**Portable CD radio cassette player**

Many households still own both CDs and cassettes, and want one set that plays them, and FM and AM radio, in the kitchen, in the garden and at parties. They want real bass, a microphone input for singing along, and a light on the front that shows across a dark room. One person carries the set by hand from room to car. At home it runs from the mains. Elsewhere it runs from ordinary household cells that the user changes without tools.

It is a middle-priced product. It should look and feel solid, but every part has to earn its cost. It stands on a table or on the floor, is used between 5 and 35 °C, and will sometimes be left in a hot car.

| Need | Target or limit |
|---|---|
| Yearly volume | 100,000 |
| Size when closed and put down | at most 620 wide, 420 deep, 290 mm high |
| Mass with cells | at most 9.5 kg |
| Sound output, all channels together | at least 15 W |
| Bass | down to 100 Hz or lower |
| Playing time on one set of cells, room volume | at least 8 h |
| Discs | 120 mm audio CD, IEC 60908 |
| Cassettes | compact cassette, IEC 60094-7, 100.4 x 63.8 x 12 mm |
| Mains | 230 V, detachable cord for an IEC 60320 C8 inlet, no earth |
| Safety | IEC 62368-1 |
| Microphone and headphones | 3.5 mm plugs |
| Loading discs and cassettes | opens by itself, 60 mm or more of room for the hand; closes with at most 5 N |
| Carrying | one hand, 50 mm or more of hand room; jerks of twice the weight |
| Storage | 70 °C |

---

**What the brief asks of the structure**

At the 9.5 kg limit, a jerk of twice the weight puts 2 x 9.5 x 9.81 = 186 N on the handle. The lasting loads are small but never let go: lid springs on plastic pins, and cell springs on their contacts. Heat in a parked car makes those matter.

**1. Twelve volts from eight D cells**

The output target sets the supply. With about 1 V lost at each end of the swing, a 12 V rail gives a single stage 5 V peak: 5² / (2 x 3.2 Ω) = 3.9 W for each side speaker. Two stages in bridge give 10 V peak: 10² / (2 x 4 Ω) = 12.5 W for a woofer. Together that is about 20 W. Six cells at 9 V would give 1.9 + 1.9 + 6.1 = 10 W, which is too little.

C cells have 48% of a D cell's volume, and 8 h at an assumed 0.7 A already takes 5.6 Ah. So I use D cells, in four columns of two. The bay is 123 mm of cells + 10 of spring + 1.6 of contacts = 134.6 mm long.

On mains, a 10 V, 40 VA transformer supplies up to 4 A of alternating current, or about 2.5 A once rectified. The inlet has a switch that cuts the cells off when the cord goes in. The transformer has a thermal fuse. The power board also carries a fuse for the cells and a diode that blocks them when most are reversed. A single reversed cell gets past the diode, would be charged by the other seven and may burst. So a third wire, from the middle contact, lets the board watch each half of the cells. A transistor switches them off when, for a second, the halves differ by more than 1 V or either is below 3.8 V. One reversed cell in a fresh set leaves its half at 3 x 1.6 - 1.6 = 3.2 V and the other at 4 x 1.6 = 6.4 V. A sound half gives 3.8 V until its cells are down to 0.95 V each. The wires are drawn; the fuse, diode and transistor aren't in the model yet.

**2. Three boxes in one cabinet**

One shared air space is simplest, but the woofer's pressure would then drive the side cones. Two moulded walls therefore give each 100 mm speaker a closed chamber of about 3 litres and leave the 130 mm woofer about 8. Two ports, each 76 mm long and narrowing from 44 to 36 mm, tune the woofer's box. With about 2,400 mm² of port area and 105 mm of effective length, f = 343/2π x √(0.0024 / (0.008 x 0.105)) = 92 Hz. Two piezo tweeters take the treble.

The boxes must be tight. A tongue on the rear cabinet enters a rebate in the front one and squeezes a 2 mm foam strip by a third. Wire holes are closed with polyurethane sealant rated to 90 °C, since the set may sit in a hot car.

**3. Discs and tapes go in from above**

A CD drawer and a cassette door could sit side by side above the woofer. Its ring ends 178 mm up and a cassette takes 64, which leaves 48 of the 290 mm for frames, display and keys. The drawer also needs a loading motor and gears. Wells in a flat deck 202 mm up need a sprung lid each and no motor, so I load from the top.

Each lid turns on two acetal hinge blocks, is lifted by a torsion spring and slowed by a bought rotary damper. Its rear edge lies 10 mm behind the axis and 4 above, and the deck 7 below. It therefore stops at asin(7/10.8) + atan(4/10) = 62°.

The CD lid's spring gives an estimated 182 N mm when shut. It must also pull the disc clamp's magnet, about 1.3 N, off the turntable. A push-push latch holds this lid, and its switch keeps the laser off while the lid is open. The tape mechanism's own eject catch holds the other.

**4. Electronics between drives and speakers**

The rear cabinet has a tray above the speaker boxes and the battery bay below them. Mains parts lie left of a barrier, and all air inlets lie to its right. Air passes an 80 mm tall heat sink and leaves through fifteen slots in the back of the raised spine. The amplifier chip has four stages: one for each side and two for the woofer.

**5. A handle that folds**

Upright, the handle's top is 178 + 163 = 341 mm above the table, so a fixed one would break the height limit. It folds back around the deck. Its 8 mm pins turn in notches of the upper cabinet, closed from below by posts of the rear one. The pull goes from the pins into the upper cabinet and down its six tower screws.

**6. A painted face over a plain box**

The front panel carries the woofer's guard, the display pod and the visible silver surface. It is separate from the front cabinet, which therefore needs no paint, and it covers the screws that join the cabinets. Twelve screws hold it. Eight LEDs on four small boards are to light an acrylic ring round the woofer; so far the boards are drawn bare.

**7. Keys on flexible arms**

Each set of buttons is one moulding: hollow caps on thin arms from a common frame. A stem closes a switch after 0.45 mm. This saves separate caps, guides and return springs. The six tape keys are caps glued on the levers of the bought mechanism.

**Making it, at 100,000 a year**

- **Rear and upper cabinet:** flame-retardant ABS, injection moulded. The rear one needs top and bottom slides for its tray and bay, which open out rearward by 0.6° so that the core between them draws forward.
- **Front cabinet:** impact polystyrene, drawn to the front.
- **Front panel, spine, lids, keys and battery lid:** ABS. Walls are mostly 2.5 mm, 3 mm in the handle.
- **Handle:** polyamide with 30% glass, though dearer. Fresh from a hot car, ABS yields at about 25 MPa, less than the 28 that a jerk puts in the grip.
- **Hinge blocks:** acetal. **Light ring and display window:** acrylic from polished moulds.
- **Grilles:** 0.6 mm steel, drawn, pierced and painted.
- **Battery contacts:** brass from a progressive die, nickel plated. **Springs:** coiled wire.
- **Heat sink:** sawn from an aluminium extrusion, drilled and anodised.
- **Bought:** speakers, CD and tape mechanisms, transformer, sockets, latch, dampers, aerials, screws and feet.

**Putting it together**

1. Fit contacts, boards, transformer, sockets and aerials to the rear cabinet.
2. Fit speakers, seal, LED boards, rings and grilles to the front cabinet; screw it to the rear one; seal the wire holes.
3. Fit window and display to the front panel and screw it on.
4. Fit spine, buttons, key boards, latch and both mechanisms to the upper cabinet, then the lids with their hinges, springs and dampers.
5. Lay the handle on its posts, plug in the leads, lower the top and drive the tower screws. Both lids stand open for the four beneath them.
6. Add feet, cells and battery lid, then test.

**Check against the brief**

| Target | Verdict |
|---|---|
| Volume | met by the processes chosen: an assumed 4,000 h a year leaves 144 s a set, and such mouldings take about 60 to 90; cost still to be worked out before release |
| Size | met: 551 x 370 x 259 mm, of 620 x 420 x 290 |
| Mass | met: 8.4 kg with cells, of 9.5 |
| Output 15 W | to be tested; about 20 W worked out on a full 12 V |
| Bass to 100 Hz | to be tested; ports tuned to about 90 Hz |
| 8 h on cells | to be tested |
| Discs | met: the lens travels from radius 22.5 to 58.5 mm, for a lead-in from 23 and a programme to 58 |
| Cassettes | met: rails and reels are set to the standard, reels 42.5 mm apart |
| Mains inlet, 3.5 mm plugs | met: a C8 inlet for 250 V, and two sockets with 3.6 mm bores |
| Safety | to be tested; a reversed cell in a fresh set leaves its half at 3.2 V, and the cells are to be cut off below 3.8 |
| Opens by itself, 60 mm of room | room met: at 62° the lids' front edges stand 90 mm or more above the deck; opening by the springs alone is to be tested |
| Closes with 5 N | to be tested; the CD spring needs 182/141 = 1.3 N at the front edge, and damper and latch add to it |
| Hand room 50 mm | met: 63 mm above the highest point of the spine with the handle upright, about 59 as the set hangs |
| Twice the weight | to be tested; about 28 MPa in the grip at 186 N (93 N a side x 214 mm / 710 mm³ of section modulus), against about 60 for moist glass-filled polyamide fresh from a hot car |
| 70 °C storage | to be tested with lids shut and cells in, for creep at the sprung pins and contacts |
| Use at 5 to 35 °C | to be tested at both ends |
| FM and AM radio | reception to be tested; aerials drawn, tuner not yet |
| Light across a dark room | to be tested once the LEDs are chosen |
| Cells changed without tools | to be tested; if a finger can't hook the lid's barb, its flared end must grow |

**Trade-offs I accept**

- The set hangs about 11° nose down, because the pivots lie behind its centre of mass. Moving them forward would lengthen the handle's legs and their slots.
- The handle passes each lid only when that lid is shut.
- The battery lid has one barb, with little finger room.
- The 78 mm sound button has one switch, at its middle. Pressed at an end, it tips before it clicks.
- The cassette lid is a plain flap over an open well, with no holder to guide the tape.

Not accepted but open: warp of the large mouldings and the heat sink's temperature, estimated at 65 °C with loud music, are still to be proven before release, the heat sink in air at 35 °C.

design.py (build123d, millimetres) builds the pieces and their assembly, and ends with product, the parts list, where each made piece names the folder of its shop programs. Its other words: bodies: what moves as one, the first standing still; joins: how the copies of a body hold; joints: a tree, each at 0 in the pose drawn; stops: copies that meet at the end of a range; followers: pushed along until they touch; springs: their two ends; cables: drawn only; order: each copy with the way it comes from, and how far; show: about six seconds of the product at work; limbs: a latch, tab or flap that bends as part of its piece; yearly: how many are made in a year; spec: the ratings, loads, sizes and flows of such a product; turn: leaves its place by turning; aside: pushed off its place meanwhile. Part 1 of 3:

FILE: design.py
from collections import namedtuple
from math import acos, asin, atan2, copysign, cos, degrees, hypot, radians, sin, tan, tau

from build123d import *


SIDES = (1, -1)


def pair(*points):
    return [(s * x, *rest) for x, *rest in points for s in SIDES]


def mirrored(*half):
    return [*half, *((-u, v, r) for u, v, r in reversed(half) if u)]


def rect(u0, u1, v0, v1, r=0.5):
    return [(u1 - r, v0 + r, r), (u1 - r, v1 - r, r), (u0 + r, v1 - r, r), (u0 + r, v0 + r, r)]


def polar(u, v, r, angles):
    return [(u + r * cos(radians(a)), v + r * sin(radians(a))) for a in angles]


# Outlines are lists of circles (u, v, radius), anticlockwise, joined by tangents; a negative radius is hollow.
WALL, GAP, PCB = 2.5, 0.3, 1.6
SMALL, LARGE = 2.9, 3.5  # tapping screws
PILOT, CLEAR, BOSS = {SMALL: 2.3, LARGE: 2.8}, {SMALL: 3.3, LARGE: 4}, {SMALL: 6, LARGE: 7}

# Cabinet
BAFFLE_Y, SHOULDER_Y, EAR_Y, SEAM_Y, BACK_Y, BUMPER_Y = 20, 24, 53, 75, 328, 336
BARREL = mirrored((202, 69, 35), (-60, 128, 301), (208, 175, 30))
BARREL_BACK = mirrored((195, 111, 41.5), (-64, 128, 301), (205, 172, 30))
BASE, BASE_BACK = rect(-192, 192, 2.3, 100, 10), rect(-168, 168, 5.3, 98, 14)
HOOD = mirrored((42, 195, 8), (42, 206, 8), (0, 80, 140))
PLATEAU, PLATEAU_Z = (86, 213, 38, 78.6), 211
POD_RIM = Pos(0, SEAM_Y, PLATEAU_Z - WALL - GAP) * Rot(X=0.8)
JOINT_SCREWS, JOINT_Y = pair((74, 166), (45, 20), (251, 131)), 66
BUMPERS = (-204, 0, 204)
FEET = [(170, 40, 3), (146, 300, 5)]  # x, y, height
FALL = 0.6  # tray and battery bay open out rearward by this angle
TRAY, SLOT, RIM = (207, 79, 135), (221, 147, 168.7), (260, 147.6, 187)  # half width, front, floor
BAY, BAY_END = (72, 80, 55), 214.6
LOOM_HOLE, SPEAKER_HOLES, LOOM_D, LEAD_D = (0, 193), [(0, 166), *pair((150, 160))], 16, 10  # pass plugs of six and of two ways
# Walled off from the speakers: the room under the key boards, and the slots for the battery lid's tabs
BESIDE_BOX = [mirrored((204, 183.5, 3), (210.5, 201.9, -3.5), (240, 208.4, 3), (240, 240, 3)), rect(-32, 32, -10, 14, 3)]
CHAMBER = [(255, 195, 5), (113, 195, 5), (123, 83, 15), (142, 37, -15), (162, -15, 5), (255, -15, 5)]  # a side speaker's own three litres; the ports stay with the woofer
CORE_W, CORE_Y = 10, 245  # slots in the back core out the deep ends of the chambers' walls
LIP, LAP, TONGUE = 1, 2, 1.2  # at the seam the rear cabinet's tongue enters the front one's rebate
SEAL_W, SEAL_T, SEAL_Y = 1.5, 2, SEAM_Y - LAP - 1.35  # the tongue squeezes the foam by a third

# Front
FACE_Y, CROWN_R, NOSE_DRAFT, EAR_X, EAR_FLARE = -4, 2800, 2, 243, 8
GUARD_Y, GUARD_R = -34, 700
WOOFER_Z, SPEAKER, TWEETER, PORT, PORT_Y = 102, (174, 115), (242, 115), (128, 29), -10
SPEAKER_Y, TWEETER_Y, GRILLE_Y, GRILLE_T = 30.5, 3.3, 9, 0.6
BOLTS = pair((103.5, 162, -2), (111, 148, -2), (114, 70, -2), (106, 55, -2), (250, 142, 7), (251, 94, 7))  # x, z, seat
GUARD_WINDOWS = [*pair((106, WOOFER_Z, 56)), (0, 205, 64), (0, -10, 64)]
POD, POD_Y, POD_STEPS = mirrored((31, 185, 5), (43, 205, 5), (0, 110, 109)) + [(0, 80, -104)], -13, (-2.5, 6)
BADGE = mirrored((46, 0, 4), (30, 24, 5), (0, WOOFER_Z, -78))
LENS = mirrored((25, 193, 2), (25, 204, 2), (0, 130, 80))
DISPLAY_Y, DISPLAY_SCREWS, SENSOR, LAMP = -0.9, pair((39, 204.5)), (34, 194), (-34, 194)
DIAGONALS, RING_R, RING_Y = (45, 135, 225, 315), 82, 13
SPEAKER_EARS, WOOFER_EARS = polar(0, 0, 55.5, DIAGONALS), polar(0, 0, 70, (0, 90, 180, 270))

# Top
DECK, DECK_Z, SKIRT_Z, SPINE_Z = (206, 79, 297), 202, 168.3, 234
STRIP, STRIP_Z, PAD = (66, 205, 85, 120.5), 218.5, (88, 106)
PAD_BULGE = (88, 109, 18)
TOWERS, TOWER_Z = pair((182, 283), (192, 166), (75, 134)), 146
SPINE_SCREWS = pair((34, 106), (30, 200))
RIBS, RIB_PITCH = 7, 9.7
DISC, DISC_Z, DRIVE_Z, CLAMP_PLATE_Z = (127, 187), 207, 192, 211.5
LENS_IN, LENS_OUT = 22.5, 58.5  # IEC 60908: lead-in from radius 23, programme to 58
MAGNET_D, MAGNET_T, MAGNET_Z = 12, 4, 3.1  # 0.8 over the turntable's steel cap it clamps the disc with 1.3 N
DRIVE_SCREWS = [(x, y) for x in (78, 152) for y in (154, 220)]
CASSETTE, REELS, KEY_Y, KEY_TRAVEL = (-137, 175), 42.5, 93, 3.5  # compact cassette, IEC 60094-7
KEYS = [CASSETTE[0] - 4 + 17 * (k - 2.5) for k in range(6)]
TAPE_SCREWS, TAPE_Z = [(x, y) for x in (-178, -96) for y in (128, 190)], 191
STOP_KEY, FEELER, FEELER_TRAVEL = 5, (CASSETTE[0] - 41, CASSETTE[1] + 29.8), 3  # the feeler tries the cassette's record tab, IEC 60094-7
HINGE_Z, LID_RIM, LID_TOP, LID_FRONT, LID_TAIL, PIN_D, PIN_L = 209, 213, 225, 121, 10, 5.4, 17
SKEW = 12  # the lids' hinges lie aslant
# Pushed past shut, a lid's far edge (reach) sinks by push, on to the walls of its well; wire, coils and legs (on the deck, under the lid) are its spring's
Hinge = namedtuple("Hinge", "place span latch reach push wire coils legs walls", defaults=[None] * 7)
CD = Hinge(Pos(131, 250, HINGE_Z) * Rot(Z=SKEW), 51, (30, -119), 141, 2.3, 1.2, 8, (22, 20), [[(43, -143), (61, -8), (50, -8)], [(-63, -7.3), (-50, -7.3)]])  # a long leg on the deck eases the hinge pin
TAPE = Hinge(Pos(-138, 229, HINGE_Z) * Rot(Z=SKEW), 48, (46, -86), 120, 1, 0.9, 6, (14, 20), [[(52.2, -120.2), (-85.5, -90.9), (-62.3, -7.3), (-47, -7.3)], [(44, -7), (72.2, -26)]])
COVER = Hinge(Pos(-142, 108, HINGE_Z), 42)
COVER_TAIL, COVER_T, PAWL_TRAVEL = 8, 2, 3
COIL_R, COIL_GAP = 2.9, 0.15
DAMPER_IN, FORK_IN, BLADE_T = 11, 34.5, 2.4  # from a lid's right hinge to its damper, and to the fork that takes the damper's blade
OUTLETS, SKIRT_NOTCHES = range(-42, 43, 6), (239, 260, 270, 280)
PIVOT_Y, PIVOT_Z, PIVOT_D, LEG, GRIP, HANDLE_R, HANDLE_WALL, HANDLE_UP = 156.5, 178, 8, (208, 220), (301, 319.5), 9, 3, 92.5
AERIAL, AERIAL_Z, AERIAL_SCREW, SLEEVE = (196, 325), 190, (196, 311), (134, 156)
REAR_WALL_Y = DECK[2] + 1.5  # laps the upper cabinet's skirt

# Buttons: caps are (x, y, width, length, top), arms and bars are strokes; level is the frame's underside.
# Posts hold frame and board; stays hold the board on the far side of its switches
Keys = namedtuple("Keys", "level caps bars posts stays board plug switches")
STACK, PRESS = 5.7, 0.45  # from a button frame down to its board; a stem's travel: 0.2 of air and the switch's 0.25


def row(level, caps, bar_y, screws, stays, board, plug, rocker=()):
    xs = [c[0] for c in caps if c[:2] != rocker] + [rocker[0] + s * 10.5 for s in SIDES if rocker]
    ends = xs + [x for x, _ in screws]
    bars = [((x, bar_y), (x, caps[0][1]), 2.5, 0.9) for x in xs] + [((min(ends), bar_y), (max(ends), bar_y), 3.5, 1.6)]
    stems = [(x, y - (w / 2 - 1.2 if w < 8 else 0)) for x, y, w, *_ in caps if (x, y) != rocker]  # under the rim of a thin cap
    return Keys(level, caps, bars, screws, stays, board, plug, stems + [(rocker[0] + s * 6, rocker[1]) for s in SIDES if rocker])


POWER_KEYS = row(204.5, [(-190, 57, 21, 11, 213), (-168, 57, 5.5, 5.5, 215), (-158, 57, 5.5, 5.5, 215), (-122, 57, 7.5, 7.5, 217)], 72,
                 [(-175.5, 69.5), (-150, 69.5), (-131, 69.5)], [(-176, 49), (-131, 49)], (-205, -96, 45, 74), (-192, 68))
VOLUME_KEYS = row(204.5, [(x, 56, d, d, 212.5) for x, d in ((102, 15), (126, 15), (148, 7), (162, 7), (182, 10.5), (201, 10.5))], 72,
                  [(114, 69.5), (155, 69.5), (191.5, 69.5)], [(114, 49), (191.5, 49)], (95, 206, 45, 74), (135, 68))
CD_KEYS = row(213, [(x, PAD[1], d, d, 220) for x, d in ((PAD[0], 25), (113, 10), (129, 10), (152, 15), (173, 15))], 90.5,
              [(105.1, 93), (140, 93), (186, 93)], [(104, 113), (140, 113), (186, 113)], (72, 198, 88.5, 117), (88, 94), PAD)
SOUND_CAPS = [(0, 39, 78, 14, 262), *pair((13.5, 60, 24, 9, 262), (15, 77, 24, 9, 262))]
SOUND_KEYS = Keys(234, SOUND_CAPS, [((s * x0, y0), (s * x1, y1), w, t) for s in SIDES for x0, y0, x1, y1, w, t in ((36, 54, 36, 87, 3.5, 2), (35, 54, 35, 39, 3, 1.1), (36, 60, 14, 60, 3.5, 1.2), (36, 77, 15, 77, 3.5, 1.2))] + [((-36, 87), (36, 87), 3.5, 2)],
                  pair((36, 68.5)), [(0, 50.5)], (-41, 41, 31, 88), (0, 81), [c[:2] for c in SOUND_CAPS])
KEY_SETS = {"Power": POWER_KEYS, "Volume": VOLUME_KEYS, "CD": CD_KEYS, "Sound": SOUND_KEYS}
MIC_JACK, MIC_KNOB = (-141, 57), (-107, 57)
MIC_BORE = 3.6  # the 3.5 mm plug of IEC 60603-11 is 14 long: its tip passes through the socket into a hole of the board

# Inside
BOARD_Z = 143
MAIN_BOARD = mirrored((62, 94, 2), (62, 228, 2), (34, 228, 2), (30, 216, -2))  # the notch lets air up between the heat sink's fins
MAIN_SCREWS = pair((59, 97), (59, 161), (59, 225))
POWER_BOARD, POWER_SCREWS = (70, 160, 238, 286), [(75, 243), (75, 281), (155, 243), (155, 281)]
SINK_Y, SINK_H, SINK_BASE, FINS, SINK_SCREWS = 208, 80, 4.5, 20, pair((37.8, 211.5))
AMP_X, REGULATOR_X, AMP_TAB, REGULATOR_TAB, TAB_HOLE = -18.9, 18.9, 1.6, 1.3, 17.5
REGULATOR_PINS = [(2.54 * k, -3.15) for k in (-1, 0, 1)]
TRANSFORMER, TRANSFORMER_Z = (-128, 262), 148
TRANSFORMER_SCREWS = [(TRANSFORMER[0] + u, TRANSFORMER[1] + v) for u, v in ((38, -19), (38, 19), (-38, 19), (-38, -19))]
INLET, PHONES, SOCKET_TOP = (-62, 24, 16), (168, 10, 10), 167.5  # x, width, height
BARRIER_X, VENTS = -40, range(-32, 153, 8)  # the mains parts lie left of the barrier, the vents right of it
FLOOR_RIBS, FLOOR_RIB_Z = ((30, 90, 140), (115, 148, 181, 214, 243, 281)), 139
FERRITE, FERRITE_D, FERRITE_L = (145, 115, 152), 10, 80
CELL_D, CELL_L, CELL_Z, COLUMN, COIL_D, COIL_L, COIL_WIRE = 34.2, 61.5, 24.6, 35.2, 12, 10, 1  # IEC R20
CONTACT_T, CONTACT_Z, CONTACT_REACH, CONTACT_BEND, BLADE, NECK, FOOT = 0.8, 46, 7, 1, 18, 14, 12
CONTACTS = [(s * COLUMN, BAY[1], 0) for s in SIDES] + [(k * 1.5 * COLUMN, BAY_END, 180) for k in (0, -1, 1)]
LINK_HALF, END_HALF, CRADLES = 26, 9, (100, 130, 162, 192)
HATCH_Z, HATCH_TABS, BARB_Y, BARB_Z = 5.5, (-20, 20), BAY_END + 3.4, 26
CELL_WIRES, TRAY_WIRES = (64, 202), (75, 202)
PLUGS = {"Power": (-42, 98), "ring": (50, 185), "display": (-8, 98), "Sound": (12, 98), "Volume": (28, 98), "CD": (58, 110), "cd lid": (58, 122), "cd": (58, 138), "aerial": (48, 151), "AM": (49.5, 158),
         "phones": (-58, 119), "tape": (-58, 140), "left": (-50, 190), "right": (-38, 190), "woofer": (0, 189), "supply": (54, 212), "out": (90, 245), "cells": (106, 244), "ac": (78, 262), "changeover": (98, 256)}
DISPLAY_PLUG, LED_PADS = (0, 203), [(-6.5, 6), (-6.5, -6)]

PLANES = {"x": Plane.YZ, "y": Plane.XZ, "z": Plane.XY}


def belt(circles, inset=0):
    """The closed outline round a list of circles."""
    circles = [(Vector(u, v), r - inset) for u, v, r in circles]
    if len(circles) == 1:
        return Wire.make_circle(circles[0][1], Plane(circles[0][0]))
    ahead, edges = circles[1:] + circles[:1], []
    normals = [atan2((b - a).Y, (b - a).X) - acos((p - q) / (b - a).length) for (a, p), (b, q) in zip(circles, ahead)]
    on = lambda circle, angle: circle[0] + Vector(cos(angle), sin(angle)) * circle[1]
    for k, circle in enumerate(circles):
        a, b = normals[k - 1], normals[k]
        sweep = (b - a) % tau if circle[1] > 0 else -((a - b) % tau)
        edges += [Edge.make_three_point_arc(on(circle, a), on(circle, a + sweep / 2), on(circle, b)), Edge.make_line(on(circle, b), on(ahead[k], b))]
    return Wire(edges)


def skin(axis, *rows):
    """A loft along an axis through rows of (place, outline, inset)."""
    return Solid.make_loft([PLANES[axis].offset(-at if axis == "y" else at) * belt(outline, inset) for at, outline, inset in rows], ruled=True)


def taper(axis, outline, a, b, draft=1, inset=0, over=0):
    """A drafted prism, full size at a and narrowing toward b; it runs on past a by over."""
    slope = tan(radians(draft))
    return skin(axis, (a - copysign(over, b - a), outline, inset - over * slope), (b, outline, inset + abs(b - a) * slope))


def peg(axis, u, v, d, a, b, draft=0):
    return taper(axis, [(u, v, d / 2)], a, b, draft)


def rib(axis, start, end, width, tip, root, draft=0.6):
    return taper(axis, [(*start, width / 2), (*end, width / 2)], tip, root, -draft)


def block(x0, x1, y0, y1, z0, z1):
    return Solid.make_box(abs(x1 - x0), abs(y1 - y0), abs(z1 - z0), Plane((min(x0, x1), min(y0, y1), min(z0, z1))))


def prism(axis, points, a, b):
    plane = PLANES[axis].offset(-a if axis == "y" else a)
    return Solid.extrude(plane * Face(Wire.make_polygon(points)), plane.z_dir * (a - b if axis == "y" else b - a))


def spun(*points):
    """A turned shape about z, from points (radius, z)."""
    return Solid.revolve(Face(Wire.make_polygon([(r, 0, z) for r, z in points])), 360, Axis.Z)


def soft(solid, axis, end, radius):
    """Rounds the edges of the first (0) or last (-1) face along an axis."""
    return solid.fillet(radius, solid.faces().sort_by(getattr(Axis, axis.upper()))[end].edges())


def both(solid):
    return [solid, solid.mirror(Plane.YZ)]


def cut(*tools):
    add(list(tools), mode=Mode.SUBTRACT)


def posts(points, size, tip, root):
    return [(u, v, size, tip, root) for u, v in points]


def pilots(axis, places):
    return [peg(axis, u, v, PILOT[size] + 0.1, tip, root, 0.55) for u, v, size, tip, root in places]


def bosses(axis, places):
    """Screw bosses (u, v, screw, tip, root), cored down to the wall."""
    add([peg(axis, u, v, BOSS[size], tip, root, -0.6) for u, v, size, tip, root in places])
    cut(*pilots(axis, places))


def floor(recess, y, way=1):
    return recess[2] - way * (y - recess[1]) * tan(radians(FALL))


def on_front(x, y, z, turn=0):
    """A place whose z points to the front."""
    return Pos(x, y, z) * Rot(X=90) * Rot(Z=turn)


# Front. A body with an inset is the room inside that body.
def face_outline(y):
    ear = EAR_FLARE * (y - 5) / (SEAM_Y - 5)
    return mirrored((54, 45, 40), (*PORT, -26.5), (*SPEAKER, 65), (240, 50, -26), (251 + ear, 92, 8), (205 + ear, 118, 60), (251 + ear, 144, 8), (238, 172, -18), (*SPEAKER, 65), (113, 206, -38), (0, 85, 126))


def nose_row(y, inset):
    return y, face_outline(y), inset - (y - 5) * tan(radians(NOSE_DRAFT))


def nose(y0, y1, inset):
    return skin("y", nose_row(y0, inset), nose_row(y1, inset))


def guard_dome(inset):
    ball = Solid.make_sphere(GUARD_R - inset, Plane((0, GUARD_Y + GUARD_R, WOOFER_Z)))
    return ball & peg("y", 0, WOOFER_Z, 214 - 2.2 * inset, 6, -36, 25)


def tweeter_pod(x, inset=0):
    return taper("y", [(x, TWEETER[1], 17)], GRILLE_Y, inset - 3, 11, inset, inset)


def panel_body(inset):
    dish = on_front(0, inset, WOOFER_Z) * spun((0, -6), (90 + inset / 4, -6), (118 + inset / 4, 9), (120, 42), (0, 42))
    crown = peg("z", 0, FACE_Y + CROWN_R, 2 * (CROWN_R - inset), -20, 240) & block(-300, 300, -20, 100, -10, 230)
    with BuildPart() as body:
        add([crown, guard_dome(inset)])
        cut(*(taper("y", [window], -30, 10, 3, -inset, 8) & dish for window in GUARD_WINDOWS))
        add(taper("y", BADGE, inset - 17, 15, -3, inset))
        add(nose(-40, EAR_Y + inset, inset), mode=Mode.INTERSECT)
        add(soft(taper("y", POD, POD_Y + inset, BAFFLE_Y + 5, -3, inset), "y", 0, 2 - 0.6 * inset))
        add([taper("y", POD, y + inset, BAFFLE_Y + 5 + k, -3, inset - (y - POD_Y) * tan(radians(3)) - 0.5 * k) for k, y in enumerate(POD_STEPS, 1)])
    return body.part


def panel_relief():
    """Between its ears the panel ends on the baffle; the woofer's rings stand in its middle."""
    return [taper("y", rect(-EAR_X, EAR_X, -50, 280), BAFFLE_Y - GAP, 90, -1.5), peg("y", 0, WOOFER_Z, 156, -6, 30, -3)]


def grille_holes():
    return [peg("y", x, z, 120, GRILLE_Y, -10, -3) - tweeter_pod(copysign(TWEETER[0], x)) for x, z in pair(SPEAKER)]


def bolt_wells():
    return [peg("y", x, z, 7.2, y, y - 4, -2) for x, z, y in BOLTS]


def display_posts():
    return posts(DISPLAY_SCREWS, SMALL, DISPLAY_Y - PCB, POD_Y + WALL - 0.6)


def make_front_panel():
    with BuildPart() as panel:
        add(panel_body(0))
        cut(panel_body(WALL), *panel_relief())
        cut(*grille_holes())
        for x, z in pair(TWEETER):
            add(tweeter_pod(x))
            cut(tweeter_pod(x, 2), peg("y", x, z, 21, -4, 0))
            add([peg("y", x, z, 8, -3, -1), *(rib("y", (x, z), end, 1.6, -3, -1, 0) for end in polar(x, z, 11, (90, 210, 330)))])
        add([soft(peg("y", x, z, 11.5, y + 3.5, y - 2.7, 3), "y", 0, 0.8) for x, z, y in BOLTS])
        cut(*bolt_wells(), *(peg("y", x, z, CLEAR[LARGE], y, y + 4) for x, z, y in BOLTS))
        scoops = [rib("y", *polar(0, WOOFER_Z, 65, [a]), *polar(0, WOOFER_Z, 81, [a]), 15, -25, -36, 5) for a in (40, 140, 220, 320)]
        cut(*(scoop - guard_dome(1.1) for scoop in scoops))
        cut(taper("y", LENS, POD_Y - 1, POD_Y + 3, 0), peg("y", *SENSOR, 7.5, POD_Y - 1, POD_Y + 3), peg("y", *LAMP, 3.5, POD_Y - 1, POD_Y + 3))
        bosses("y", display_posts())
    return panel.part


def hood(a, b, inset):
    return taper("y", HOOD, a, b, 1, inset, inset)


def plateau_pod(inset):
    x0, x1, y0, _ = PLATEAU
    plan = lambda more: [(x1 - 12, y0 - SEAM_Y + 12, 11 + more), (x1 - 11, 30, 11 + more), (x0 + 11, 30, 11 + more), (x0 + 12, y0 - SEAM_Y + 12, 11 + more)]
    return POD_RIM * skin("z", (inset, plan(0), inset), (-39, plan(13), inset))


def front_body(inset):
    """Runs on past the seam."""
    ears = both(taper("y", rect(EAR_X + 0.5, 290, 60, 180), EAR_Y + GAP + inset, 5, -1.5, -inset) - nose(0, SEAM_Y, inset + GAP + WALL))
    with BuildPart() as body:
        add(nose(BAFFLE_Y + inset, SEAM_Y + 5, inset))
        cut(*ears)
        add(soft(taper("y", BARREL, SEAM_Y, SHOULDER_Y + inset, 2, inset, 5), "y", 0, 26 - inset))
        add(soft(taper("y", BASE, SEAM_Y, SHOULDER_Y + 2 + inset, 1, inset, 5), "y", 0, 6 - inset))
        add([taper("y", HOOD, SEAM_Y, BAFFLE_Y + inset, 1, inset, 5), *both(plateau_pod(inset))])
    return body.part


def port_bores():
    return [skin("y", (PORT_Y - 1, [(x, z, 22)], 0), (SHOULDER_Y, [(x, z, 21)], 0), (SHOULDER_Y + 8, [(x, z, 18.5)], 0), (JOINT_Y + 1, [(x, z, 18)], 0)) for x, z in pair(PORT)]


def joint_wells():
    return [peg("y", x, z, 7.6, JOINT_Y - WALL, BAFFLE_Y - 1, -0.7) for x, z in JOINT_SCREWS]


def woofer_pilots():
    return pilots("y", posts([(x, WOOFER_Z + z) for x, z in WOOFER_EARS], LARGE, BAFFLE_Y, BAFFLE_Y + 11.5))


def partitions(y):
    """The walls round the speakers' rooms that start at the seam and grow thicker toward y."""
    return [taper("y", outline, SEAM_Y, y, -0.5, -WALL) - taper("y", outline, SEAM_Y, y, 0.5) for outline in BESIDE_BOX]


def dividers(tip, root, thickness, draft):
    """The two walls between the woofer's box and the side chambers."""
    wall = taper("y", CHAMBER, tip, root, -draft, -thickness / 2) - taper("y", CHAMBER, tip, root, draft, thickness / 2)
    return both(wall & block(0, 200, 0, BACK_Y, 0, 179.3))

def box_mouth(inset, a, b, draft=0):
    """A slice of the speakers' rooms at the seam."""
    with BuildPart() as mouth:
        add([taper("y", outline, a, b, draft, more) for outline, more in (nose_row(SEAM_Y, inset)[1:], (BARREL, inset), (BASE, inset))])
        cut(*(taper("y", outline, a, b, -draft, -inset) for outline in BESIDE_BOX))
    return mouth.part


def rebate(lip):
    return box_mouth(lip, SEAM_Y + 1, SEAL_Y, 1)


def make_box_seal():
    span = SEAL_Y, SEAL_Y + SEAL_T
    return box_mouth(LIP + 0.1, *span) - box_mouth(LIP + 0.1 + SEAL_W, *span).cut(*dividers(*span, SEAL_W, 0))

def tweeter_bores():
    return [peg("y", x, z, 16.3, TWEETER_Y, BAFFLE_Y + WALL, 0.6) for x, z in pair(TWEETER)]


def make_front_cabinet():
    speaker_ears = [(x + u, z + v) for x, z in pair(SPEAKER) for u, v in SPEAKER_EARS]
    inside = BAFFLE_Y + WALL
    with BuildPart() as cabinet:
        add(front_body(0))
        cut(front_body(WALL).cut(*partitions(BAFFLE_Y), *dividers(SEAM_Y, BAFFLE_Y, 2.2, 0.5)), block(-300, 300, SEAM_Y, 200, -10, 240))
        cut(rebate(LIP))
        add([skin("y", (PORT_Y, [(x, z, 24)], 0), (SHOULDER_Y + 3, [(x, z, 24.5)], 0), (SHOULDER_Y + 10, [(x, z, 20.8)], 0), (JOINT_Y, [(x, z, 20)], 0)) for x, z in pair(PORT)])
        add([peg("y", x, z, 11.6, JOINT_Y + 1.5, BAFFLE_Y, -0.7) for x, z in JOINT_SCREWS])
        add([peg("y", x, z, 100, SPEAKER_Y, inside, -1) for x, z in pair(SPEAKER)])
        add([peg("y", x, z, 122, GRILLE_Y + GRILLE_T, BAFFLE_Y, -1) - peg("y", x, z, 118, GRILLE_Y, BAFFLE_Y, 1) for x, z in pair(SPEAKER)])
        add([peg("y", x, z, 20.4, TWEETER_Y, BAFFLE_Y, -1) for x, z in pair(TWEETER)])
        cut(*port_bores(), *joint_wells(), *tweeter_bores(), peg("y", 0, WOOFER_Z, 116, BAFFLE_Y, inside))
        cut(*(peg("y", x, z, 95, BAFFLE_Y, SPEAKER_Y + 1, -1) for x, z in pair(SPEAKER)))
        cut(*(peg("y", x, z, d, y, JOINT_Y + 2) for x, z in JOINT_SCREWS for d, y in ((LARGE + 1.1, JOINT_Y - 3), (BOSS[LARGE] + 2.2, JOINT_Y))))
        cut(peg("y", *LOOM_HOLE, LOOM_D, BAFFLE_Y, inside))
        bosses("y", posts(speaker_ears, SMALL, SPEAKER_Y, inside - 0.6) + [(x, z, LARGE, y + 3.5, BAFFLE_Y + 0.6) for x, z, y in BOLTS])
        bosses("y", posts(polar(0, WOOFER_Z, RING_R, DIAGONALS), SMALL, RING_Y + PCB, inside))
        add([peg("y", x, WOOFER_Z + z, BOSS[LARGE], BAFFLE_Y + 13, inside, -0.6) for x, z in WOOFER_EARS])
        cut(*woofer_pilots())
    return cabinet.part


def grille_form(inset):
    """The drawn shape: its front face, or with the sheet's thickness its back."""
    section = Face(belt(mirrored((80, -3, 3), (61, 2, -2), (40.5, 3.5, 17.5), (0, -277, 300)), inset))
    return Solid.revolve(Plane.XZ * (section & Face.make_rect(100, 100, Plane((50, 0, 0)))).face(), 360, Axis.Z)


GRILLE_R, MESH_D, MESH_PITCH, NOTCH = 61.7, 3.6, 5.5, (TWEETER[0] - SPEAKER[0], 0, 36)
MESH = [(x, y) for i in range(-14, 15) for j in range(-10, 11) if hypot(x := (i + j % 2 / 2) * MESH_PITCH, y := j * MESH_PITCH * sin(radians(60))) < 41]


def make_grille():
    with BuildPart() as grille:
        add(grille_form(0))
        cut(grille_form(GRILLE_T))
        add(peg("z", 0, 0, 2 * GRILLE_R, -1, 30), mode=Mode.INTERSECT)
        cut(peg("z", *NOTCH, -5, 30))
        with BuildSketch():
            with Locations(MESH):
                Circle(MESH_D / 2)
        extrude(amount=30, mode=Mode.SUBTRACT)
    return grille.part


# Rear cabinet
def recess(sizes, inset=0, way=1):
    """A pocket from above, or from below, that runs out through the back."""
    half, y, z = sizes
    plan = mirrored((half - 1.5, 1.5, 1.5), (half - 1.5 + 290 * tan(radians(FALL)), 291.5, 1.5))
    return Pos(0, y, z) * Rot(X=-way * FALL) * taper("z", plan, -way * inset, way * 130, -1 - FALL, -inset)


def rear_hull(inset):
    """Runs on past the seam."""
    back = BACK_Y - inset
    with BuildPart() as hull:
        add(soft(skin("y", (SEAM_Y - inset, BARREL, inset), (back, BARREL_BACK, inset)), "y", -1, 12 - inset))
        add(soft(skin("y", (SEAM_Y - inset, BASE, inset), (back - 3, BASE_BACK, inset)), "y", -1, 8 - inset))
        add([taper("y", face_outline(SEAM_Y), SEAM_Y, SEAM_Y + 12 - inset, 15, nose_row(SEAM_Y, inset)[2], inset), hood(SEAM_Y, SEAM_Y + 10, inset)])
        add([soft(taper("y", rect(x - 18, x + 18, 88, 120, 10), back - 8, BUMPER_Y - inset, 5, inset), "y", -1, 4 - inset) for x in BUMPERS])
    return hull.part


def rear_recesses(inset):
    """Battery bay, tray, handle slots, lowered rims and the chamfers along them."""
    chamfer = Pos(0, SLOT[1], RIM[2]) * Rot(X=-FALL) * skin("z", *((z, [(280, 58, 20), (280, 270, 20), (258.5, 270, 20), (261, 58, 20)], -2.2 * z - 17 - 2.4 * inset) for z in (-11, 1)))
    return [recess(BAY, inset, -1), recess(TRAY, inset), recess(SLOT, inset), recess(RIM, inset), *both(chamfer)]


def divider_cores(inset):
    span = BACK_Y + 1, CORE_Y - inset
    band = taper("y", CHAMBER, *span, 0.6, -CORE_W - inset) - taper("y", CHAMBER, *span, -0.6, 0.3 + inset / 2)
    return both(band & taper("y", rect(0, 200, 7.5, floor(TRAY, BACK_Y) - 2.2, 2), *span, 0.6, -2 * inset))


def bay_partition():
    return rib("z", (-80, BAY_END + 1.6), (80, BAY_END + 1.6), 2.1, HATCH_Z + 2.1, 58) & recess(BAY, 1, -1)


def cradles(tip, root):
    """Ribs across the battery bay, hollowed for the cells."""
    cells = [peg("y", (k - 1.5) * COLUMN, CELL_Z, CELL_D + 0.4, BAY[1], BAY_END) for k in range(4)]
    return [rib("z", (-70, y), (70, y), 1.2, tip, root).cut(*cells) for y in CRADLES]


def tray_holes():
    return [peg("z", *TRAY_WIRES, LEAD_D, 128, 140, -3), peg("z", *CELL_WIRES, LEAD_D, 60, 50, -3)]


def lead_notches():
    """The leads of the front key boards drop into these as the top goes on"""
    return [taper("z", rect(x - 7, x + 7, SEAM_Y - 2, TRAY[1] + 2), 186, 230, -3) for x, _ in (POWER_KEYS.plug, VOLUME_KEYS.plug)]


def tray_ribs():
    """The grid that stiffens the floor, the transformer's cradle, the mains barrier, the ferrite bar's rests and the rear wall"""
    (xs, ys), (fx, fy, fz), root = FLOOR_RIBS, FERRITE, 125
    grid = [*(((s * x, 70), (s * x, ys[-2])) for x in xs for s in SIDES), *(((-220, y), (220, y)) for y in ys)]
    cradle = zip(TRANSFORMER_SCREWS, TRANSFORMER_SCREWS[1:] + TRANSFORMER_SCREWS[:1])
    bed = taper("x", [(fy + 0.5, fz + 20, FERRITE_D / 2), (fy - 0.5, fz + 20, FERRITE_D / 2), (fy, fz, FERRITE_D / 2 + 0.05)], 0, 200, 0)
    with BuildPart() as ribs:
        add(rib("z", (-220, REAR_WALL_Y), (220, REAR_WALL_Y), 2.2, SKIRT_Z + 4, root))
        cut(*both(taper("z", rect(190, 230, REAR_WALL_Y - 4, REAR_WALL_Y + 4), SKIRT_Z - GAP, 175, -5)))
        add([rib("z", a, b, 1.5, FLOOR_RIB_Z, root) for a, b in grid])
        add([rib("z", a, b, 2, TRANSFORMER_Z, root) for a, b in cradle])
        add(rib("z", (BARRIER_X, ys[-2]), (BARRIER_X, REAR_WALL_Y), 1.6, SKIRT_Z - GAP, root))
        add([rib("z", (fx + s * 30, fy - 8), (fx + s * 30, fy + 8), 2.2, fz + 4, root) - bed for s in SIDES])
    return ribs.part & recess(TRAY, 1)


def aerial_bore():
    return peg("z", *AERIAL, 7.6, *SLEEVE, -0.55)


def rear_posts():
    tray = (TOWERS, LARGE, TOWER_Z), (TRANSFORMER_SCREWS, LARGE, TRANSFORMER_Z), (MAIN_SCREWS + POWER_SCREWS, SMALL, BOARD_Z), ([AERIAL_SCREW], SMALL, SLEEVE[1])
    bay = [(x, y + CONTACT_REACH * cos(radians(turn))) for x, y, turn in CONTACTS]
    return [(x, y, size, z, floor(TRAY, y) - 0.6) for points, size, z in tray for x, y in points] + [(x, y, SMALL, CONTACT_Z, floor(BAY, y, -1) + 0.6) for x, y in bay]


def make_rear_cabinet():
    wall_y, root = REAR_WALL_Y, floor(TRAY, REAR_WALL_Y) - 1
    tongue = box_mouth(LIP + 0.2, SEAM_Y - LAP, SEAM_Y) - box_mouth(LIP + 0.2 + TONGUE, SEAM_Y - LAP, SEAM_Y).cut(*dividers(SEAM_Y - LAP, SEAM_Y, TONGUE, 0))
    with BuildPart() as cabinet:
        add(rear_hull(0).cut(*rear_recesses(0), *divider_cores(0)))
        cut(rear_hull(WALL).cut(*rear_recesses(WALL), *partitions(SEAM_Y + 2.6), *dividers(SEAM_Y, BACK_Y, TONGUE, 0.5), *divider_cores(WALL)))
        add([tongue, *cradles(CELL_Z + 11, BAY[2] + 2.2), bay_partition(), tray_ribs()])
        cut(*(rib("z", (x, wall_y - 4), (x, wall_y + 4), 2.5, FLOOR_RIB_Z + 1, 175) for x in (*VENTS, AERIAL[0])))  # air inlets, and a slit for the aerial's wire
        cut(*(taper("z", rect(x - w / 2 - 0.2, x + w / 2 + 0.2, wall_y - 4, wall_y + 4), SOCKET_TOP - h, 175, -0.6) for x, w, h in (INLET, PHONES)))
        add([soft(peg("z", *AERIAL, 12.5, SLEEVE[1], root - 0.7, -0.6), "z", 0, 1), rib("z", AERIAL_SCREW, AERIAL, 1.6, SLEEVE[1], root)])  # holds the aerial's post
        add([rib("z", (s * 204.8, PIVOT_Y - 2), (s * 204.8, PIVOT_Y + 2), 2.6, PIVOT_Z - PIVOT_D / 2 - 0.1, floor(TRAY, PIVOT_Y) - 1) for s in SIDES])
        bosses("y", [(x, z, LARGE, JOINT_Y, SEAM_Y + (10 if abs(x) > EAR_X else 3)) for x, z in JOINT_SCREWS])
        bosses("z", rear_posts())
        cut(*tray_holes(), *lead_notches(), aerial_bore(), peg("y", *LOOM_HOLE, LOOM_D, SEAM_Y, TRAY[1] + 1), *(peg("y", *hole, LEAD_D, SEAM_Y, TRAY[1] + 1) for hole in SPEAKER_HOLES))
        cut(*(block(x - 8.3, x + 8.3, SEAM_Y, BAY[1] + 1, HATCH_Z, HATCH_Z + 2.3) for x in HATCH_TABS), block(-11, 11, BAY_END - 1, BAY_END + 4, BARB_Z - 0.1, BARB_Z + 5))
    return cabinet.part


# Top
def top_body(inset):
    half, front, back = DECK
    x0, x1, y0, y1 = STRIP
    low = SKIRT_Z - inset
    with BuildPart() as body:
        add(soft(taper("z", rect(-half, half, front - 12, back, 6), low, DECK_Z - inset, 1, inset), "z", -1, 3 - inset))
        add(skin("z", (190, rect(-63.5, 63.5, 46, 257, 4), inset), (216 - 0.3 * inset, rect(-63, 63, 46.5, 256.5, 4), inset), (SPINE_Z - inset, rect(-50, 50, 48.2, 254, 4), 0.5 * inset)))
        add(taper("z", rect(-48, 48, 23, 70, 11), 190, SPINE_Z - inset, 1, inset))
        add(soft(taper("z", rect(x0 - 16, x1, y0, y1, 4), 195, STRIP_Z - inset, 1, inset), "z", -1, 3 - inset))
        add(taper("z", [PAD_BULGE], 195, STRIP_Z - inset, 1, inset))
        add([CD.place * taper("z", rect(u, u + 13, v, v + 13, 3), -14, 2 - inset, 1, inset) for u, v in ((CD.span - 13, -20), (-CD.span - 24, -21))])
    return body.part


def top_relief():
    """The room that the front and rear cabinets take, and the notches for the handle's pins."""
    edge = prism("x", [(0, 150), (DECK[1] + 2.5, 150), (DECK[1], 205.4), (0, 205.4)], -230, 230)
    notches = [taper("x", [(PIVOT_Y + 0.6, 160, 4.2), (PIVOT_Y, PIVOT_Z, 4.2), (PIVOT_Y - 0.6, 160, 4.2)], s * 200, s * 230, 0) for s in SIDES]
    return [edge, taper("y", HOOD, 0, DECK[1] + 1, 0, -0.4), *notches]


def cap_outline(x, y, w, l, _):
    return [(x, y, w / 2)] if w == l else rect(x - w / 2, x + w / 2, y - l / 2, y + l / 2, l / 2 - 0.5 if l == 11 else 3)


def key_holes(keys, z0, z1):
    return [taper("z", cap_outline(*cap), z0, z1, 0, -0.35) for cap in keys.caps]


def block_places(hinge):
    return [hinge.place * Rot(Z=turn) * Pos(hinge.span, 0, 0) for turn in (0, 180)]


def latch_place(hinge):
    return hinge.place * Pos(*hinge.latch, DECK_Z - HINGE_Z)


BLOCKS = [place for hinge in (CD, TAPE, COVER) for place in block_places(hinge)]
DAMPERS = [hinge.place * Pos(hinge.span - DAMPER_IN, 0, 0) for hinge in (CD, TAPE)]
LATCH, CATCH = latch_place(CD), tuple(latch_place(TAPE).position)[:2]
SEAT_SCREWS = [tuple(p.position)[:2] for p in [*(b * Pos(-4.5, 0, 0) for b in BLOCKS + DAMPERS), LATCH * Pos(4.5, 0, 0)]]


def well_walls(hinge):
    """They close the room under a lid."""
    rim, root = LID_RIM - HINGE_Z, DECK_Z - HINGE_Z - 1
    walls = [rib("z", a, b, 2, rim - hinge.push, root) for line in hinge.walls for a, b in zip(line, line[1:])]
    return [hinge.place * wall for wall in (*walls, rib("z", (10.5 - hinge.span, 3), (hinge.span - FORK_IN - 3.2, 3), 2, rim + 0.5, root))]


def outlets():
    """The heat sink's air leaves by the back of the spine"""
    return [skin("z", (DECK_Z + 3, rect(x - 1.5, x + 1.5, 253.6, 262), 0), (SPINE_Z + 1, rect(x - 1.8, x + 1.8, 251, 262), 0)) for x in OUTLETS]


def skirt_notches():
    return [skin("z", (SKIRT_Z - 1, rect(201, 208.5, y - 2.3, y + 2.3), 0), (194, rect(201, 206.5, y - 1.8, y + 1.8), 0)) for y in SKIRT_NOTCHES]


def tower_wells():
    return [peg("z", x, y, 7.6, TOWER_Z + WALL, DECK_Z + 2, -0.6) for x, y in TOWERS]


def control_plate():
    x0, x1, y0, y1 = PLATEAU
    plate = soft(taper("z", [(x1 - 11, y0 + 11, 11), (x1 - 2, y1 - 2, 2), (x0 + 2, y1 - 2, 2), (x0 + 11, y0 + 11, 11)], PLATEAU_Z - WALL, PLATEAU_Z, 3), "z", -1, 1.2)
    return plate + prism("x", [(y1 + 0.3, DECK_Z - WALL), (y1 + 2.8, DECK_Z - WALL), (y1 + 1.8, PLATEAU_Z - 1.4), (y1 - 0.7, PLATEAU_Z - 1.4)], x0 + 3, DECK[0] - 4)

def make_upper_cabinet():
    under, (cx, cy), (dx, dy), (ex, ey), (fx, fy) = DECK_Z - WALL, CASSETTE, DISC, CATCH, FEELER
    with BuildPart() as cabinet:
        add(top_body(0))
        cut(top_body(WALL), *top_relief())
        add(both(control_plate()))
        add(well_walls(CD) + well_walls(TAPE))
        add([rib("z", (s * 46.5, 185), (s * 46.5, 256), 1.4, 176, SPINE_Z) & top_body(1) for s in SIDES])  # a flue for the heat sink, which shields both drives
        cut(*outlets(), *skirt_notches(), rib("z", (194, 174), (204, 174), 4.6, DECK_Z + 4.5, LID_RIM, 2))
        add([rib("z", (x, 80), (x, 119.5), 2, STRIP_Z, DECK_Z - 1) for x in (-203.5, -80.5)])
        add([taper("z", rect(160, 190, 184, 222, 8), DECK_Z - 1, DECK_Z + 1, 10), taper("z", rect(cx - 30, cx + 48, cy + 29.8, cy + 31.8), DECK_Z - 1, DECK_Z + 4, 1)])
        add([rib("z", (cx - 33, y), (cx + 33, y), 1.5, DECK_Z + 1.65, DECK_Z - 1) for y in (cy - 12, cy + 20)])  # carry the thin part of the cassette
        cut(taper("z", rect(103, 140, 231, 243, 1), DECK_Z + 1, DECK_Z - 0.8, 3))
        cut(taper("z", [(dx + u, dy + v, 1) for u, v in ((-17, -23.5), (-9, -15.5), (-9, 15.5), (-17, 23.5), (-54, 23.5), (-54, -23.5))], DECK_Z + 1, DECK_Z - 0.5, 3))
        cut(rib("z", (72, 89.6), (197, 89.6), 1, STRIP_Z - 0.5, STRIP_Z + 1, 10), *both(taper("z", rect(50.5, 60, 40, 47.5), 213, SPINE_Z, -1)))
        cut(*(hinge.place * taper("z", rect(-5, 5, 5, 13, 1), -6, -7.8, 3) for hinge in (CD, TAPE)))  # room for the lids' gate scars
        seats = [place * taper("z", rect(-9.1, 0.1, -4.1, 4.1), -7.5, -6, 0, -1.4) - place * taper("z", rect(-9.1, 0.1, -4.1, 4.1, 0.2), -7, -5, 0) for place in BLOCKS + DAMPERS]
        add([*seats, LATCH * (taper("z", rect(-9.1, 8.1, -7.1, 7.1), -0.5, 1.5, 0, -1.4) - block(-9.1, 8.1, -7.1, 7.1, 0, 2))])
        add([peg("z", x, y, 12, TOWER_Z, under, -0.6) for x, y in TOWERS])
        cut(*tower_wells(), *(peg("z", x, y, CLEAR[LARGE], TOWER_Z, TOWER_Z + 3) for x, y in TOWERS))
        cut(*(peg("z", x, y, CLEAR[SMALL], under, DECK_Z) for x, y in SEAT_SCREWS), *(peg("z", x, y, CLEAR[SMALL], SPINE_Z - WALL, SPINE_Z) for x, y in SPINE_SCREWS))
        cut(taper("z", rect(-43, 43, 28, 95, 6), SPINE_Z - WALL, SPINE_Z, 0), peg("z", dx, dy, 32, under, DECK_Z), rib("z", (dx - LENS_OUT, dy), (dx - LENS_IN, dy), 9, under, DECK_Z, 0))
        cut(taper("z", rect(cx - 31, cx + 31, cy - 49, cy - 24, 2), under, DECK_Z, 0), *(peg("z", cx + s * REELS / 2, cy, 13, under, DECK_Z) for s in SIDES))
        windows = (KEYS[0] - 8.8, KEYS[-1] + 8.8, KEY_Y - 9.2, KEY_Y + 9.2), (ex - 11, ex + 2, ey - 3.4, ey + 3.4), (fx - 2.7, fx + 2.7, fy - 3.7, fy + 6)  # keys, eject catch and feeler come out with the mechanism
        cut(*(taper("z", rect(*window), under, DECK_Z, 0) for window in windows), LATCH * peg("z", -3.5, 0, 8, -WALL, 0))
        plate = PLATEAU_Z - WALL, PLATEAU_Z
        cut(*key_holes(POWER_KEYS, *plate), *key_holes(VOLUME_KEYS, *plate), *key_holes(CD_KEYS, STRIP_Z - WALL, STRIP_Z))
        cut(peg("z", *MIC_KNOB, 11.4, *plate), peg("z", *MIC_JACK, 6.8, *plate), peg("z", *MIC_JACK, 11.5, PLATEAU_Z - 1, PLATEAU_Z))
        for keys, roof in ((POWER_KEYS, PLATEAU_Z), (VOLUME_KEYS, PLATEAU_Z), (CD_KEYS, STRIP_Z)):
            bosses("z", posts(keys.posts, SMALL, keys.level - STACK + 1.2, roof - WALL) + posts(keys.stays, SMALL, keys.level - STACK, roof - WALL))
        bosses("z", posts(DRIVE_SCREWS, SMALL, DRIVE_Z - 3.5, under) + posts(TAPE_SCREWS, SMALL, TAPE_Z, under + 0.6))
    return cabinet.part


def spine_crown(drop, slope=0):
    """The arch of the spine; with a slope it falls toward the front."""
    return Pos(0, 90, 252 - drop) * Rot(X=slope) * (peg("y", 0, drop - 230, 460 - 2 * drop, -100, 200) & block(-70, 70, -90, 190, -60, 30))


def spine_body(inset):
    low = SPINE_Z - inset
    with BuildPart() as body:
        add(taper("z", mirrored((38, 35, 12), (32, 199, 18)), SPINE_Z, 255, 12, inset, inset) & spine_crown(inset) & spine_crown(inset, 7))
        add(taper("z", rect(-42, 42, 195, 254, 12), SPINE_Z, 255, 12, inset, inset) & spine_crown(5 + inset))
        add(taper("z", rect(-16, 16, 172, 193, 4), low + 10, 259 - inset, 2, inset))
    return body.part


def make_upper_panel():
    xs = [(k - RIBS // 2) * RIB_PITCH for k in range(RIBS)]
    with BuildPart() as panel:
        add(spine_body(0))
        add([rib("z", (x, 93), (x, 209 - abs(x) / 6), 2.6, 260, 240, 2) & spine_crown(-5.5) for x in xs])
        add([rib("z", (x, 219), (x, 247 - abs(x) / 8), 2.6, 256, 238, 2) & spine_crown(1.5) for x in xs])
        cut(spine_body(WALL))
        cut(taper("z", rect(33.5, 43, 180, 205), 255, 240, 1) - spine_crown(0.6), *key_holes(SOUND_KEYS, SPINE_Z, 260))
        add([peg("z", x, y, BOSS[SMALL], z, 252, -0.6) & spine_crown(1) & spine_crown(1, 7) for x, y, z in spine_posts()])
        cut(*(peg("z", x, y, PILOT[SMALL] + 0.1, z, 252, 0.5) & spine_crown(WALL) & spine_crown(WALL, 7) for x, y, z in spine_posts()))
    return panel.part


def spine_posts():
    board = SOUND_KEYS.level - STACK
    return [(x, y, z) for points, z in ((SPINE_SCREWS, SPINE_Z), (SOUND_KEYS.posts, board + 1.2), (SOUND_KEYS.stays, board)) for x, y in points]


def caps(keys, inset):
    """Hollow button caps; those on the spine follow its arch."""
    shapes = [taper("z", cap_outline(*cap), keys.level, cap[4] - inset, 0.6, inset, inset) for cap in keys.caps]
    if keys is SOUND_KEYS:
        return [shape & spine_crown(inset - rise, 7) for shape, rise in zip(shapes, (5, 2.5, 2.5, 2.5, 2.5))]
    return [soft(shape, "z", -1, 0.8) if not inset else shape for shape in shapes]


def make_buttons(keys):
    z = keys.level
    webs = [rib("z", (x, y - 7), (x, y + 7), 0.9, z, 270, 0.5) for x, y in keys.switches if keys is SOUND_KEYS]  # brace the long stems
    with BuildPart() as buttons:
        add([*caps(keys, 0), *(rib("z", a, b, w, z, z + t, 0) for a, b, w, t in keys.bars)])
        add([peg("z", x, y, 8.6, z, end, 1) for x, y in keys.posts for end in (z + 1.6, z - STACK)])
        cut(*(room.cut(*webs, *(peg("z", x, y, 1.8, z - 1.2, 270, -0.5) for x, y in keys.switches)) for room in caps(keys, 1.2)))
        add([peg("z", x, y, 1.8, z - 1.2, z + 1, -0.5) for x, y in keys.switches])
        cut(*(peg("z", x, y, 6.2, z - STACK + 1.2, z + 2, -0.6) for x, y in keys.posts), *(peg("z", x, y, CLEAR[SMALL], z - STACK, z) for x, y in keys.posts))
        if keys is CD_KEYS:
            add([peg("z", x, y, 6.5, keys.caps[0][4] - 0.5, keys.caps[0][4] + 0.8, 20) for x, y in polar(*PAD, 8, (20, 200))])
    return buttons.part


def swing(tail, rise):
    """How far a lid opens before the edge behind its hinge meets the deck."""
    return degrees(asin((HINGE_Z - DECK_Z) / hypot(tail, rise)) + atan2(rise, tail))


LID_OPEN, COVER_OPEN = swing(LID_TAIL, LID_RIM - HINGE_Z), swing(COVER_TAIL, STRIP_Z - COVER_T - HINGE_Z)


def lid_body(hinge, inset):
    """Lids are built about their hinges."""
    local = lambda x, y, r: (*tuple((hinge.place.inverse() * Pos(x, y, 0)).position)[:2], r)
    y = LID_FRONT + 5
    if hinge is CD:
        plan = [local(70, y, 5), local(*PAD_BULGE[:2], -0.8 - PAD_BULGE[2]), local(106, y, 5), local(199, y, 5), (59, LID_TAIL - 5, 5), (-60, LID_TAIL - 5, 5)]
    else:
        plan = [local(-199, y, 5), local(-71, y, 5), (69.5, LID_TAIL - 5, 5), (-55, LID_TAIL - 5, 5)]
    slope = lambda foot, way: [(foot, 212 - 1.15 * inset), (foot + 36 * way, 231.5 - 1.15 * inset), (foot, 235)]
    bevel = prism("x", slope(LID_FRONT - 12, 1), -220, 220) + prism("y", slope(-52, -1), 100, 280)
    return soft(taper("z", plan, LID_RIM - HINGE_Z, LID_TOP - HINGE_Z - inset, 3, inset, inset), "z", -1, 3 - inset) - hinge.place.inverse() * bevel


def lug(x, roof):
    return rib("z", (x, -8), (x, 8), 2.7, -6, roof + 1) & taper("x", [(0, 0, PIN_D), (4.6, roof, 1.5), (-4.6, roof, 1.5)], x - 3, x + 3, 0)


def lugs(hinge, roof):
    """Eyes for the hinge pins."""
    x = hinge.span + 1.7
    add([lug(s * x, roof) for s in SIDES])
    cut(peg("x", 0, 0, PIN_D + 0.3, -x - 2, x + 2))


def latch_window(hinge):
    x, y = hinge.latch
    return block(x - 1.5, x + 100, y - 2, y + 2, -2, 2.8)


def make_lid(hinge):
    roof, (x, y), fork = LID_TOP - HINGE_Z - WALL, hinge.latch, hinge.span - FORK_IN
    with BuildPart() as lid:
        add(lid_body(hinge, 0))
        cut(lid_body(hinge, WALL))
        lugs(hinge, roof)
        add(lug(fork, roof) - rib("z", (fork - 5, 0), (fork + 5, 0), BLADE_T + 0.1, 2.7, -6))
        add(soft(rib("z", (x, y - 3), (x, y + 3), 2.2, -4, roof + 0.5), "z", 0, 0.8))
        cut(latch_window(hinge))
        add(rib("z", (hinge.span + 6.6, -10), (hinge.span + 6.6, -5), 1.2, roof - 7, roof + 0.5))  # seats the spring's leg
        if hinge is CD:
            u, v = CLAMP
            add([peg("z", u, v, d, roof - 3, roof + 0.5, -1) - peg("z", u, v, d - 3, roof - 3, roof + 0.5, 1) for d in (83.6, 108)])
            add(peg("z", u, v, 4, 9, roof + 0.5, -1))
    return lid.part


CLAMP = tuple((CD.place.inverse() * Pos(*DISC)).position)[:2]


def make_key_cover():
    top, front, half = STRIP_Z - HINGE_Z, 77.5 - COVER.place.position.Y, 60
    with BuildPart() as cover:
        add(taper("z", rect(-half, half, front, COVER_TAIL), top - COVER_T, top, 2))
        add(taper("z", rect(-half, half, front, front + 2), top - COVER_T, PLATEAU_Z - HINGE_Z, 1))
        lugs(COVER, top - COVER_T)
    return cover.part


def handle_body(inset):
    """Built about its pivot, lying folded."""
    (x0, x1), y0, y1, r = LEG, GRIP[0] - PIVOT_Y, GRIP[1] - PIVOT_Y, HANDLE_R
    half = [(x0 + 3, -20, 3), (x1 - 3, -20, 3), (x1 - 14, y1 - 14, 14)]
    plan = mirrored(*half) + [(8 - x0, y0 - 8, -8), (x0 - 8, y0 - 8, -8)]
    if inset:
        return taper("z", plan, -r - 1, r - inset, 1, inset - 0.2)
    return soft(taper("z", plan, 0, r, 1), "z", -1, 2.5) + taper("z", plan, 0, -r, 1)


def pin_slots():
    return [rib("z", (s * (LEG[0] - 3.5), 0), (s * (LEG[0] - 1.5), 0), 2.4, 1.5, -5) for s in SIDES]


def make_handle():
    (x0, x1), r = LEG, HANDLE_R
    with BuildPart() as handle:
        add(handle_body(0))
        cut(handle_body(HANDLE_WALL), block(-230, 230, -30, 0, -12, 12) - peg("x", 0, 0, 2 * r, -230, 230))
        cut(*(block(s * (x0 + HANDLE_WALL), s * (x1 - HANDLE_WALL), -12, -1, -12, 12) for s in SIDES))
        add([rib("z", (s * (x0 + 1.5), 0), (s * (x1 - 1.5), 0), 1.6, 2 - r, r - 1) for s in SIDES])
        grip = [(20 * k, GRIP[k % 2] - PIVOT_Y + (1.3, -1.3)[k % 2]) for k in range(-10, 11)]  # zigzag ribs against twisting
        legs = [[(s * (LEG[k % 2] + (1.3, -1.3)[k % 2]), 10 * k) for k in range(1, 14)] for s in SIDES]
        add([rib("z", a, b, 1.4, 1 - r, r - 1) for zigzag in (grip, *legs) for a, b in zip(zigzag, zigzag[1:])])
        add([peg("x", 0, 0, PIVOT_D, s * (x0 - 6), s * (x0 + 1)) for s in SIDES])
        cut(*pin_slots())
    return handle.part


def hinge_foot():
    return skin("x", *((x, [(0, 0, 4), (-3.4, -6.5, 0.5), (3.4, -6.5, 0.5)], 0) for x in (-9, 0))) - peg("z", -4.5, 0, PILOT[SMALL], -7, 1.5)


def make_hinge_block():
    with BuildPart() as hinge:
        add(hinge_foot())
        add([soft(peg("x", 0, 0, d, 0, length), "x", -1, 0.5) for d, length in ((PIN_D, 4), (4, PIN_L))])  # for the lid's eye, and for the spring
    return hinge.part


def spring_angles(hinge, opening):
    """The slope of a lid spring's lower leg, and its wrap; the legs reach the deck and the lid's roof."""
    reaches = HINGE_Z - DECK_Z, LID_TOP - WALL - HINGE_Z
    low, high = (degrees(asin((h - hinge.wire / 2) / hypot(COIL_R, leg)) - atan2(COIL_R, leg)) for h, leg in zip(reaches, hinge.legs))
    return low, 360 * hinge.coils + 180 - low - high - opening


def spring_path(hinge, opening):
    (low, wrap), pitch = spring_angles(hinge, opening), hinge.wire + COIL_GAP
    start = Plane(origin=(0, 0, 0), x_dir=(0, sin(radians(low)), -cos(radians(low))), z_dir=(-1, 0, 0))
    coil = start * Edge.make_helix(pitch, pitch * wrap / 360, COIL_R, lefthand=True)
    first, last = (Vector(0, (coil % end).Y, (coil % end).Z).normalized() * leg for end, leg in enumerate(hinge.legs))
    return [Edge.make_line(coil @ 0 - first, coil @ 0), coil, Edge.make_line(coil @ 1, coil @ 1 + last)]


def make_lid_spring(hinge, opening):
    first, coil, last = spring_path(hinge, opening)
    halves = 2 * hinge.coils
    with BuildPart() as spring:
        with BuildSketch(Plane(first @ 0, z_dir=first % 0)):
            Circle(hinge.wire / 2)
        sweep(path=Wire([first, *(coil.trim(k / halves, (k + 1) / halves) for k in range(halves)), last]), clean=False)
    return spring.part


def make_disc_clamp():
    """Its underside meets the label side of a disc; the cone of the turntable enters its hollow, under the magnet."""
    r, roof = MAGNET_D / 2 + 0.1, MAGNET_Z + MAGNET_T
    with BuildPart() as clamp:
        add(spun((0, roof), (r, roof), (r + 0.05, 3.4), (8, 3.4), (8.2, 0), (14.8, 0), (15, 6), (19, 6), (19, 7.4), (13.6, 7.4), (13.4, 1.4), (9.6, 1.4), (9.4, 4.7), (r + 1.4, 4.7), (r + 1.3, roof + 1.2), (0, roof + 1.2)))
    return clamp.part


def make_clamp_plate():
    depth = LID_TOP - WALL - CLAMP_PLATE_Z
    with BuildPart() as plate:
        add(soft(peg("z", 0, 0, 88, depth, 0, 1), "z", 0, 3))
        cut(soft(peg("z", 0, 0, 84.2, depth, 1.8, 1), "z", 0, 1.2), peg("z", 0, 0, 33, 0, 2))
    return plate.part


def make_tape_key():
    with BuildPart() as key:
        add(soft(taper("z", rect(-8, 8, -8.5, 8.5, 2), 0, 9), "z", -1, 1))
        cut(taper("z", rect(-8, 8, -8.5, 8.5, 2), 0, 7.5, 1, 1.5))
        add(taper("z", rect(-4.1, 4.1, -2.4, 2.4, 1), 2, 8, -0.6))
        cut(block(-3.1, 3.1, -1.35, 1.35, 2, 7.5))
    return key.part
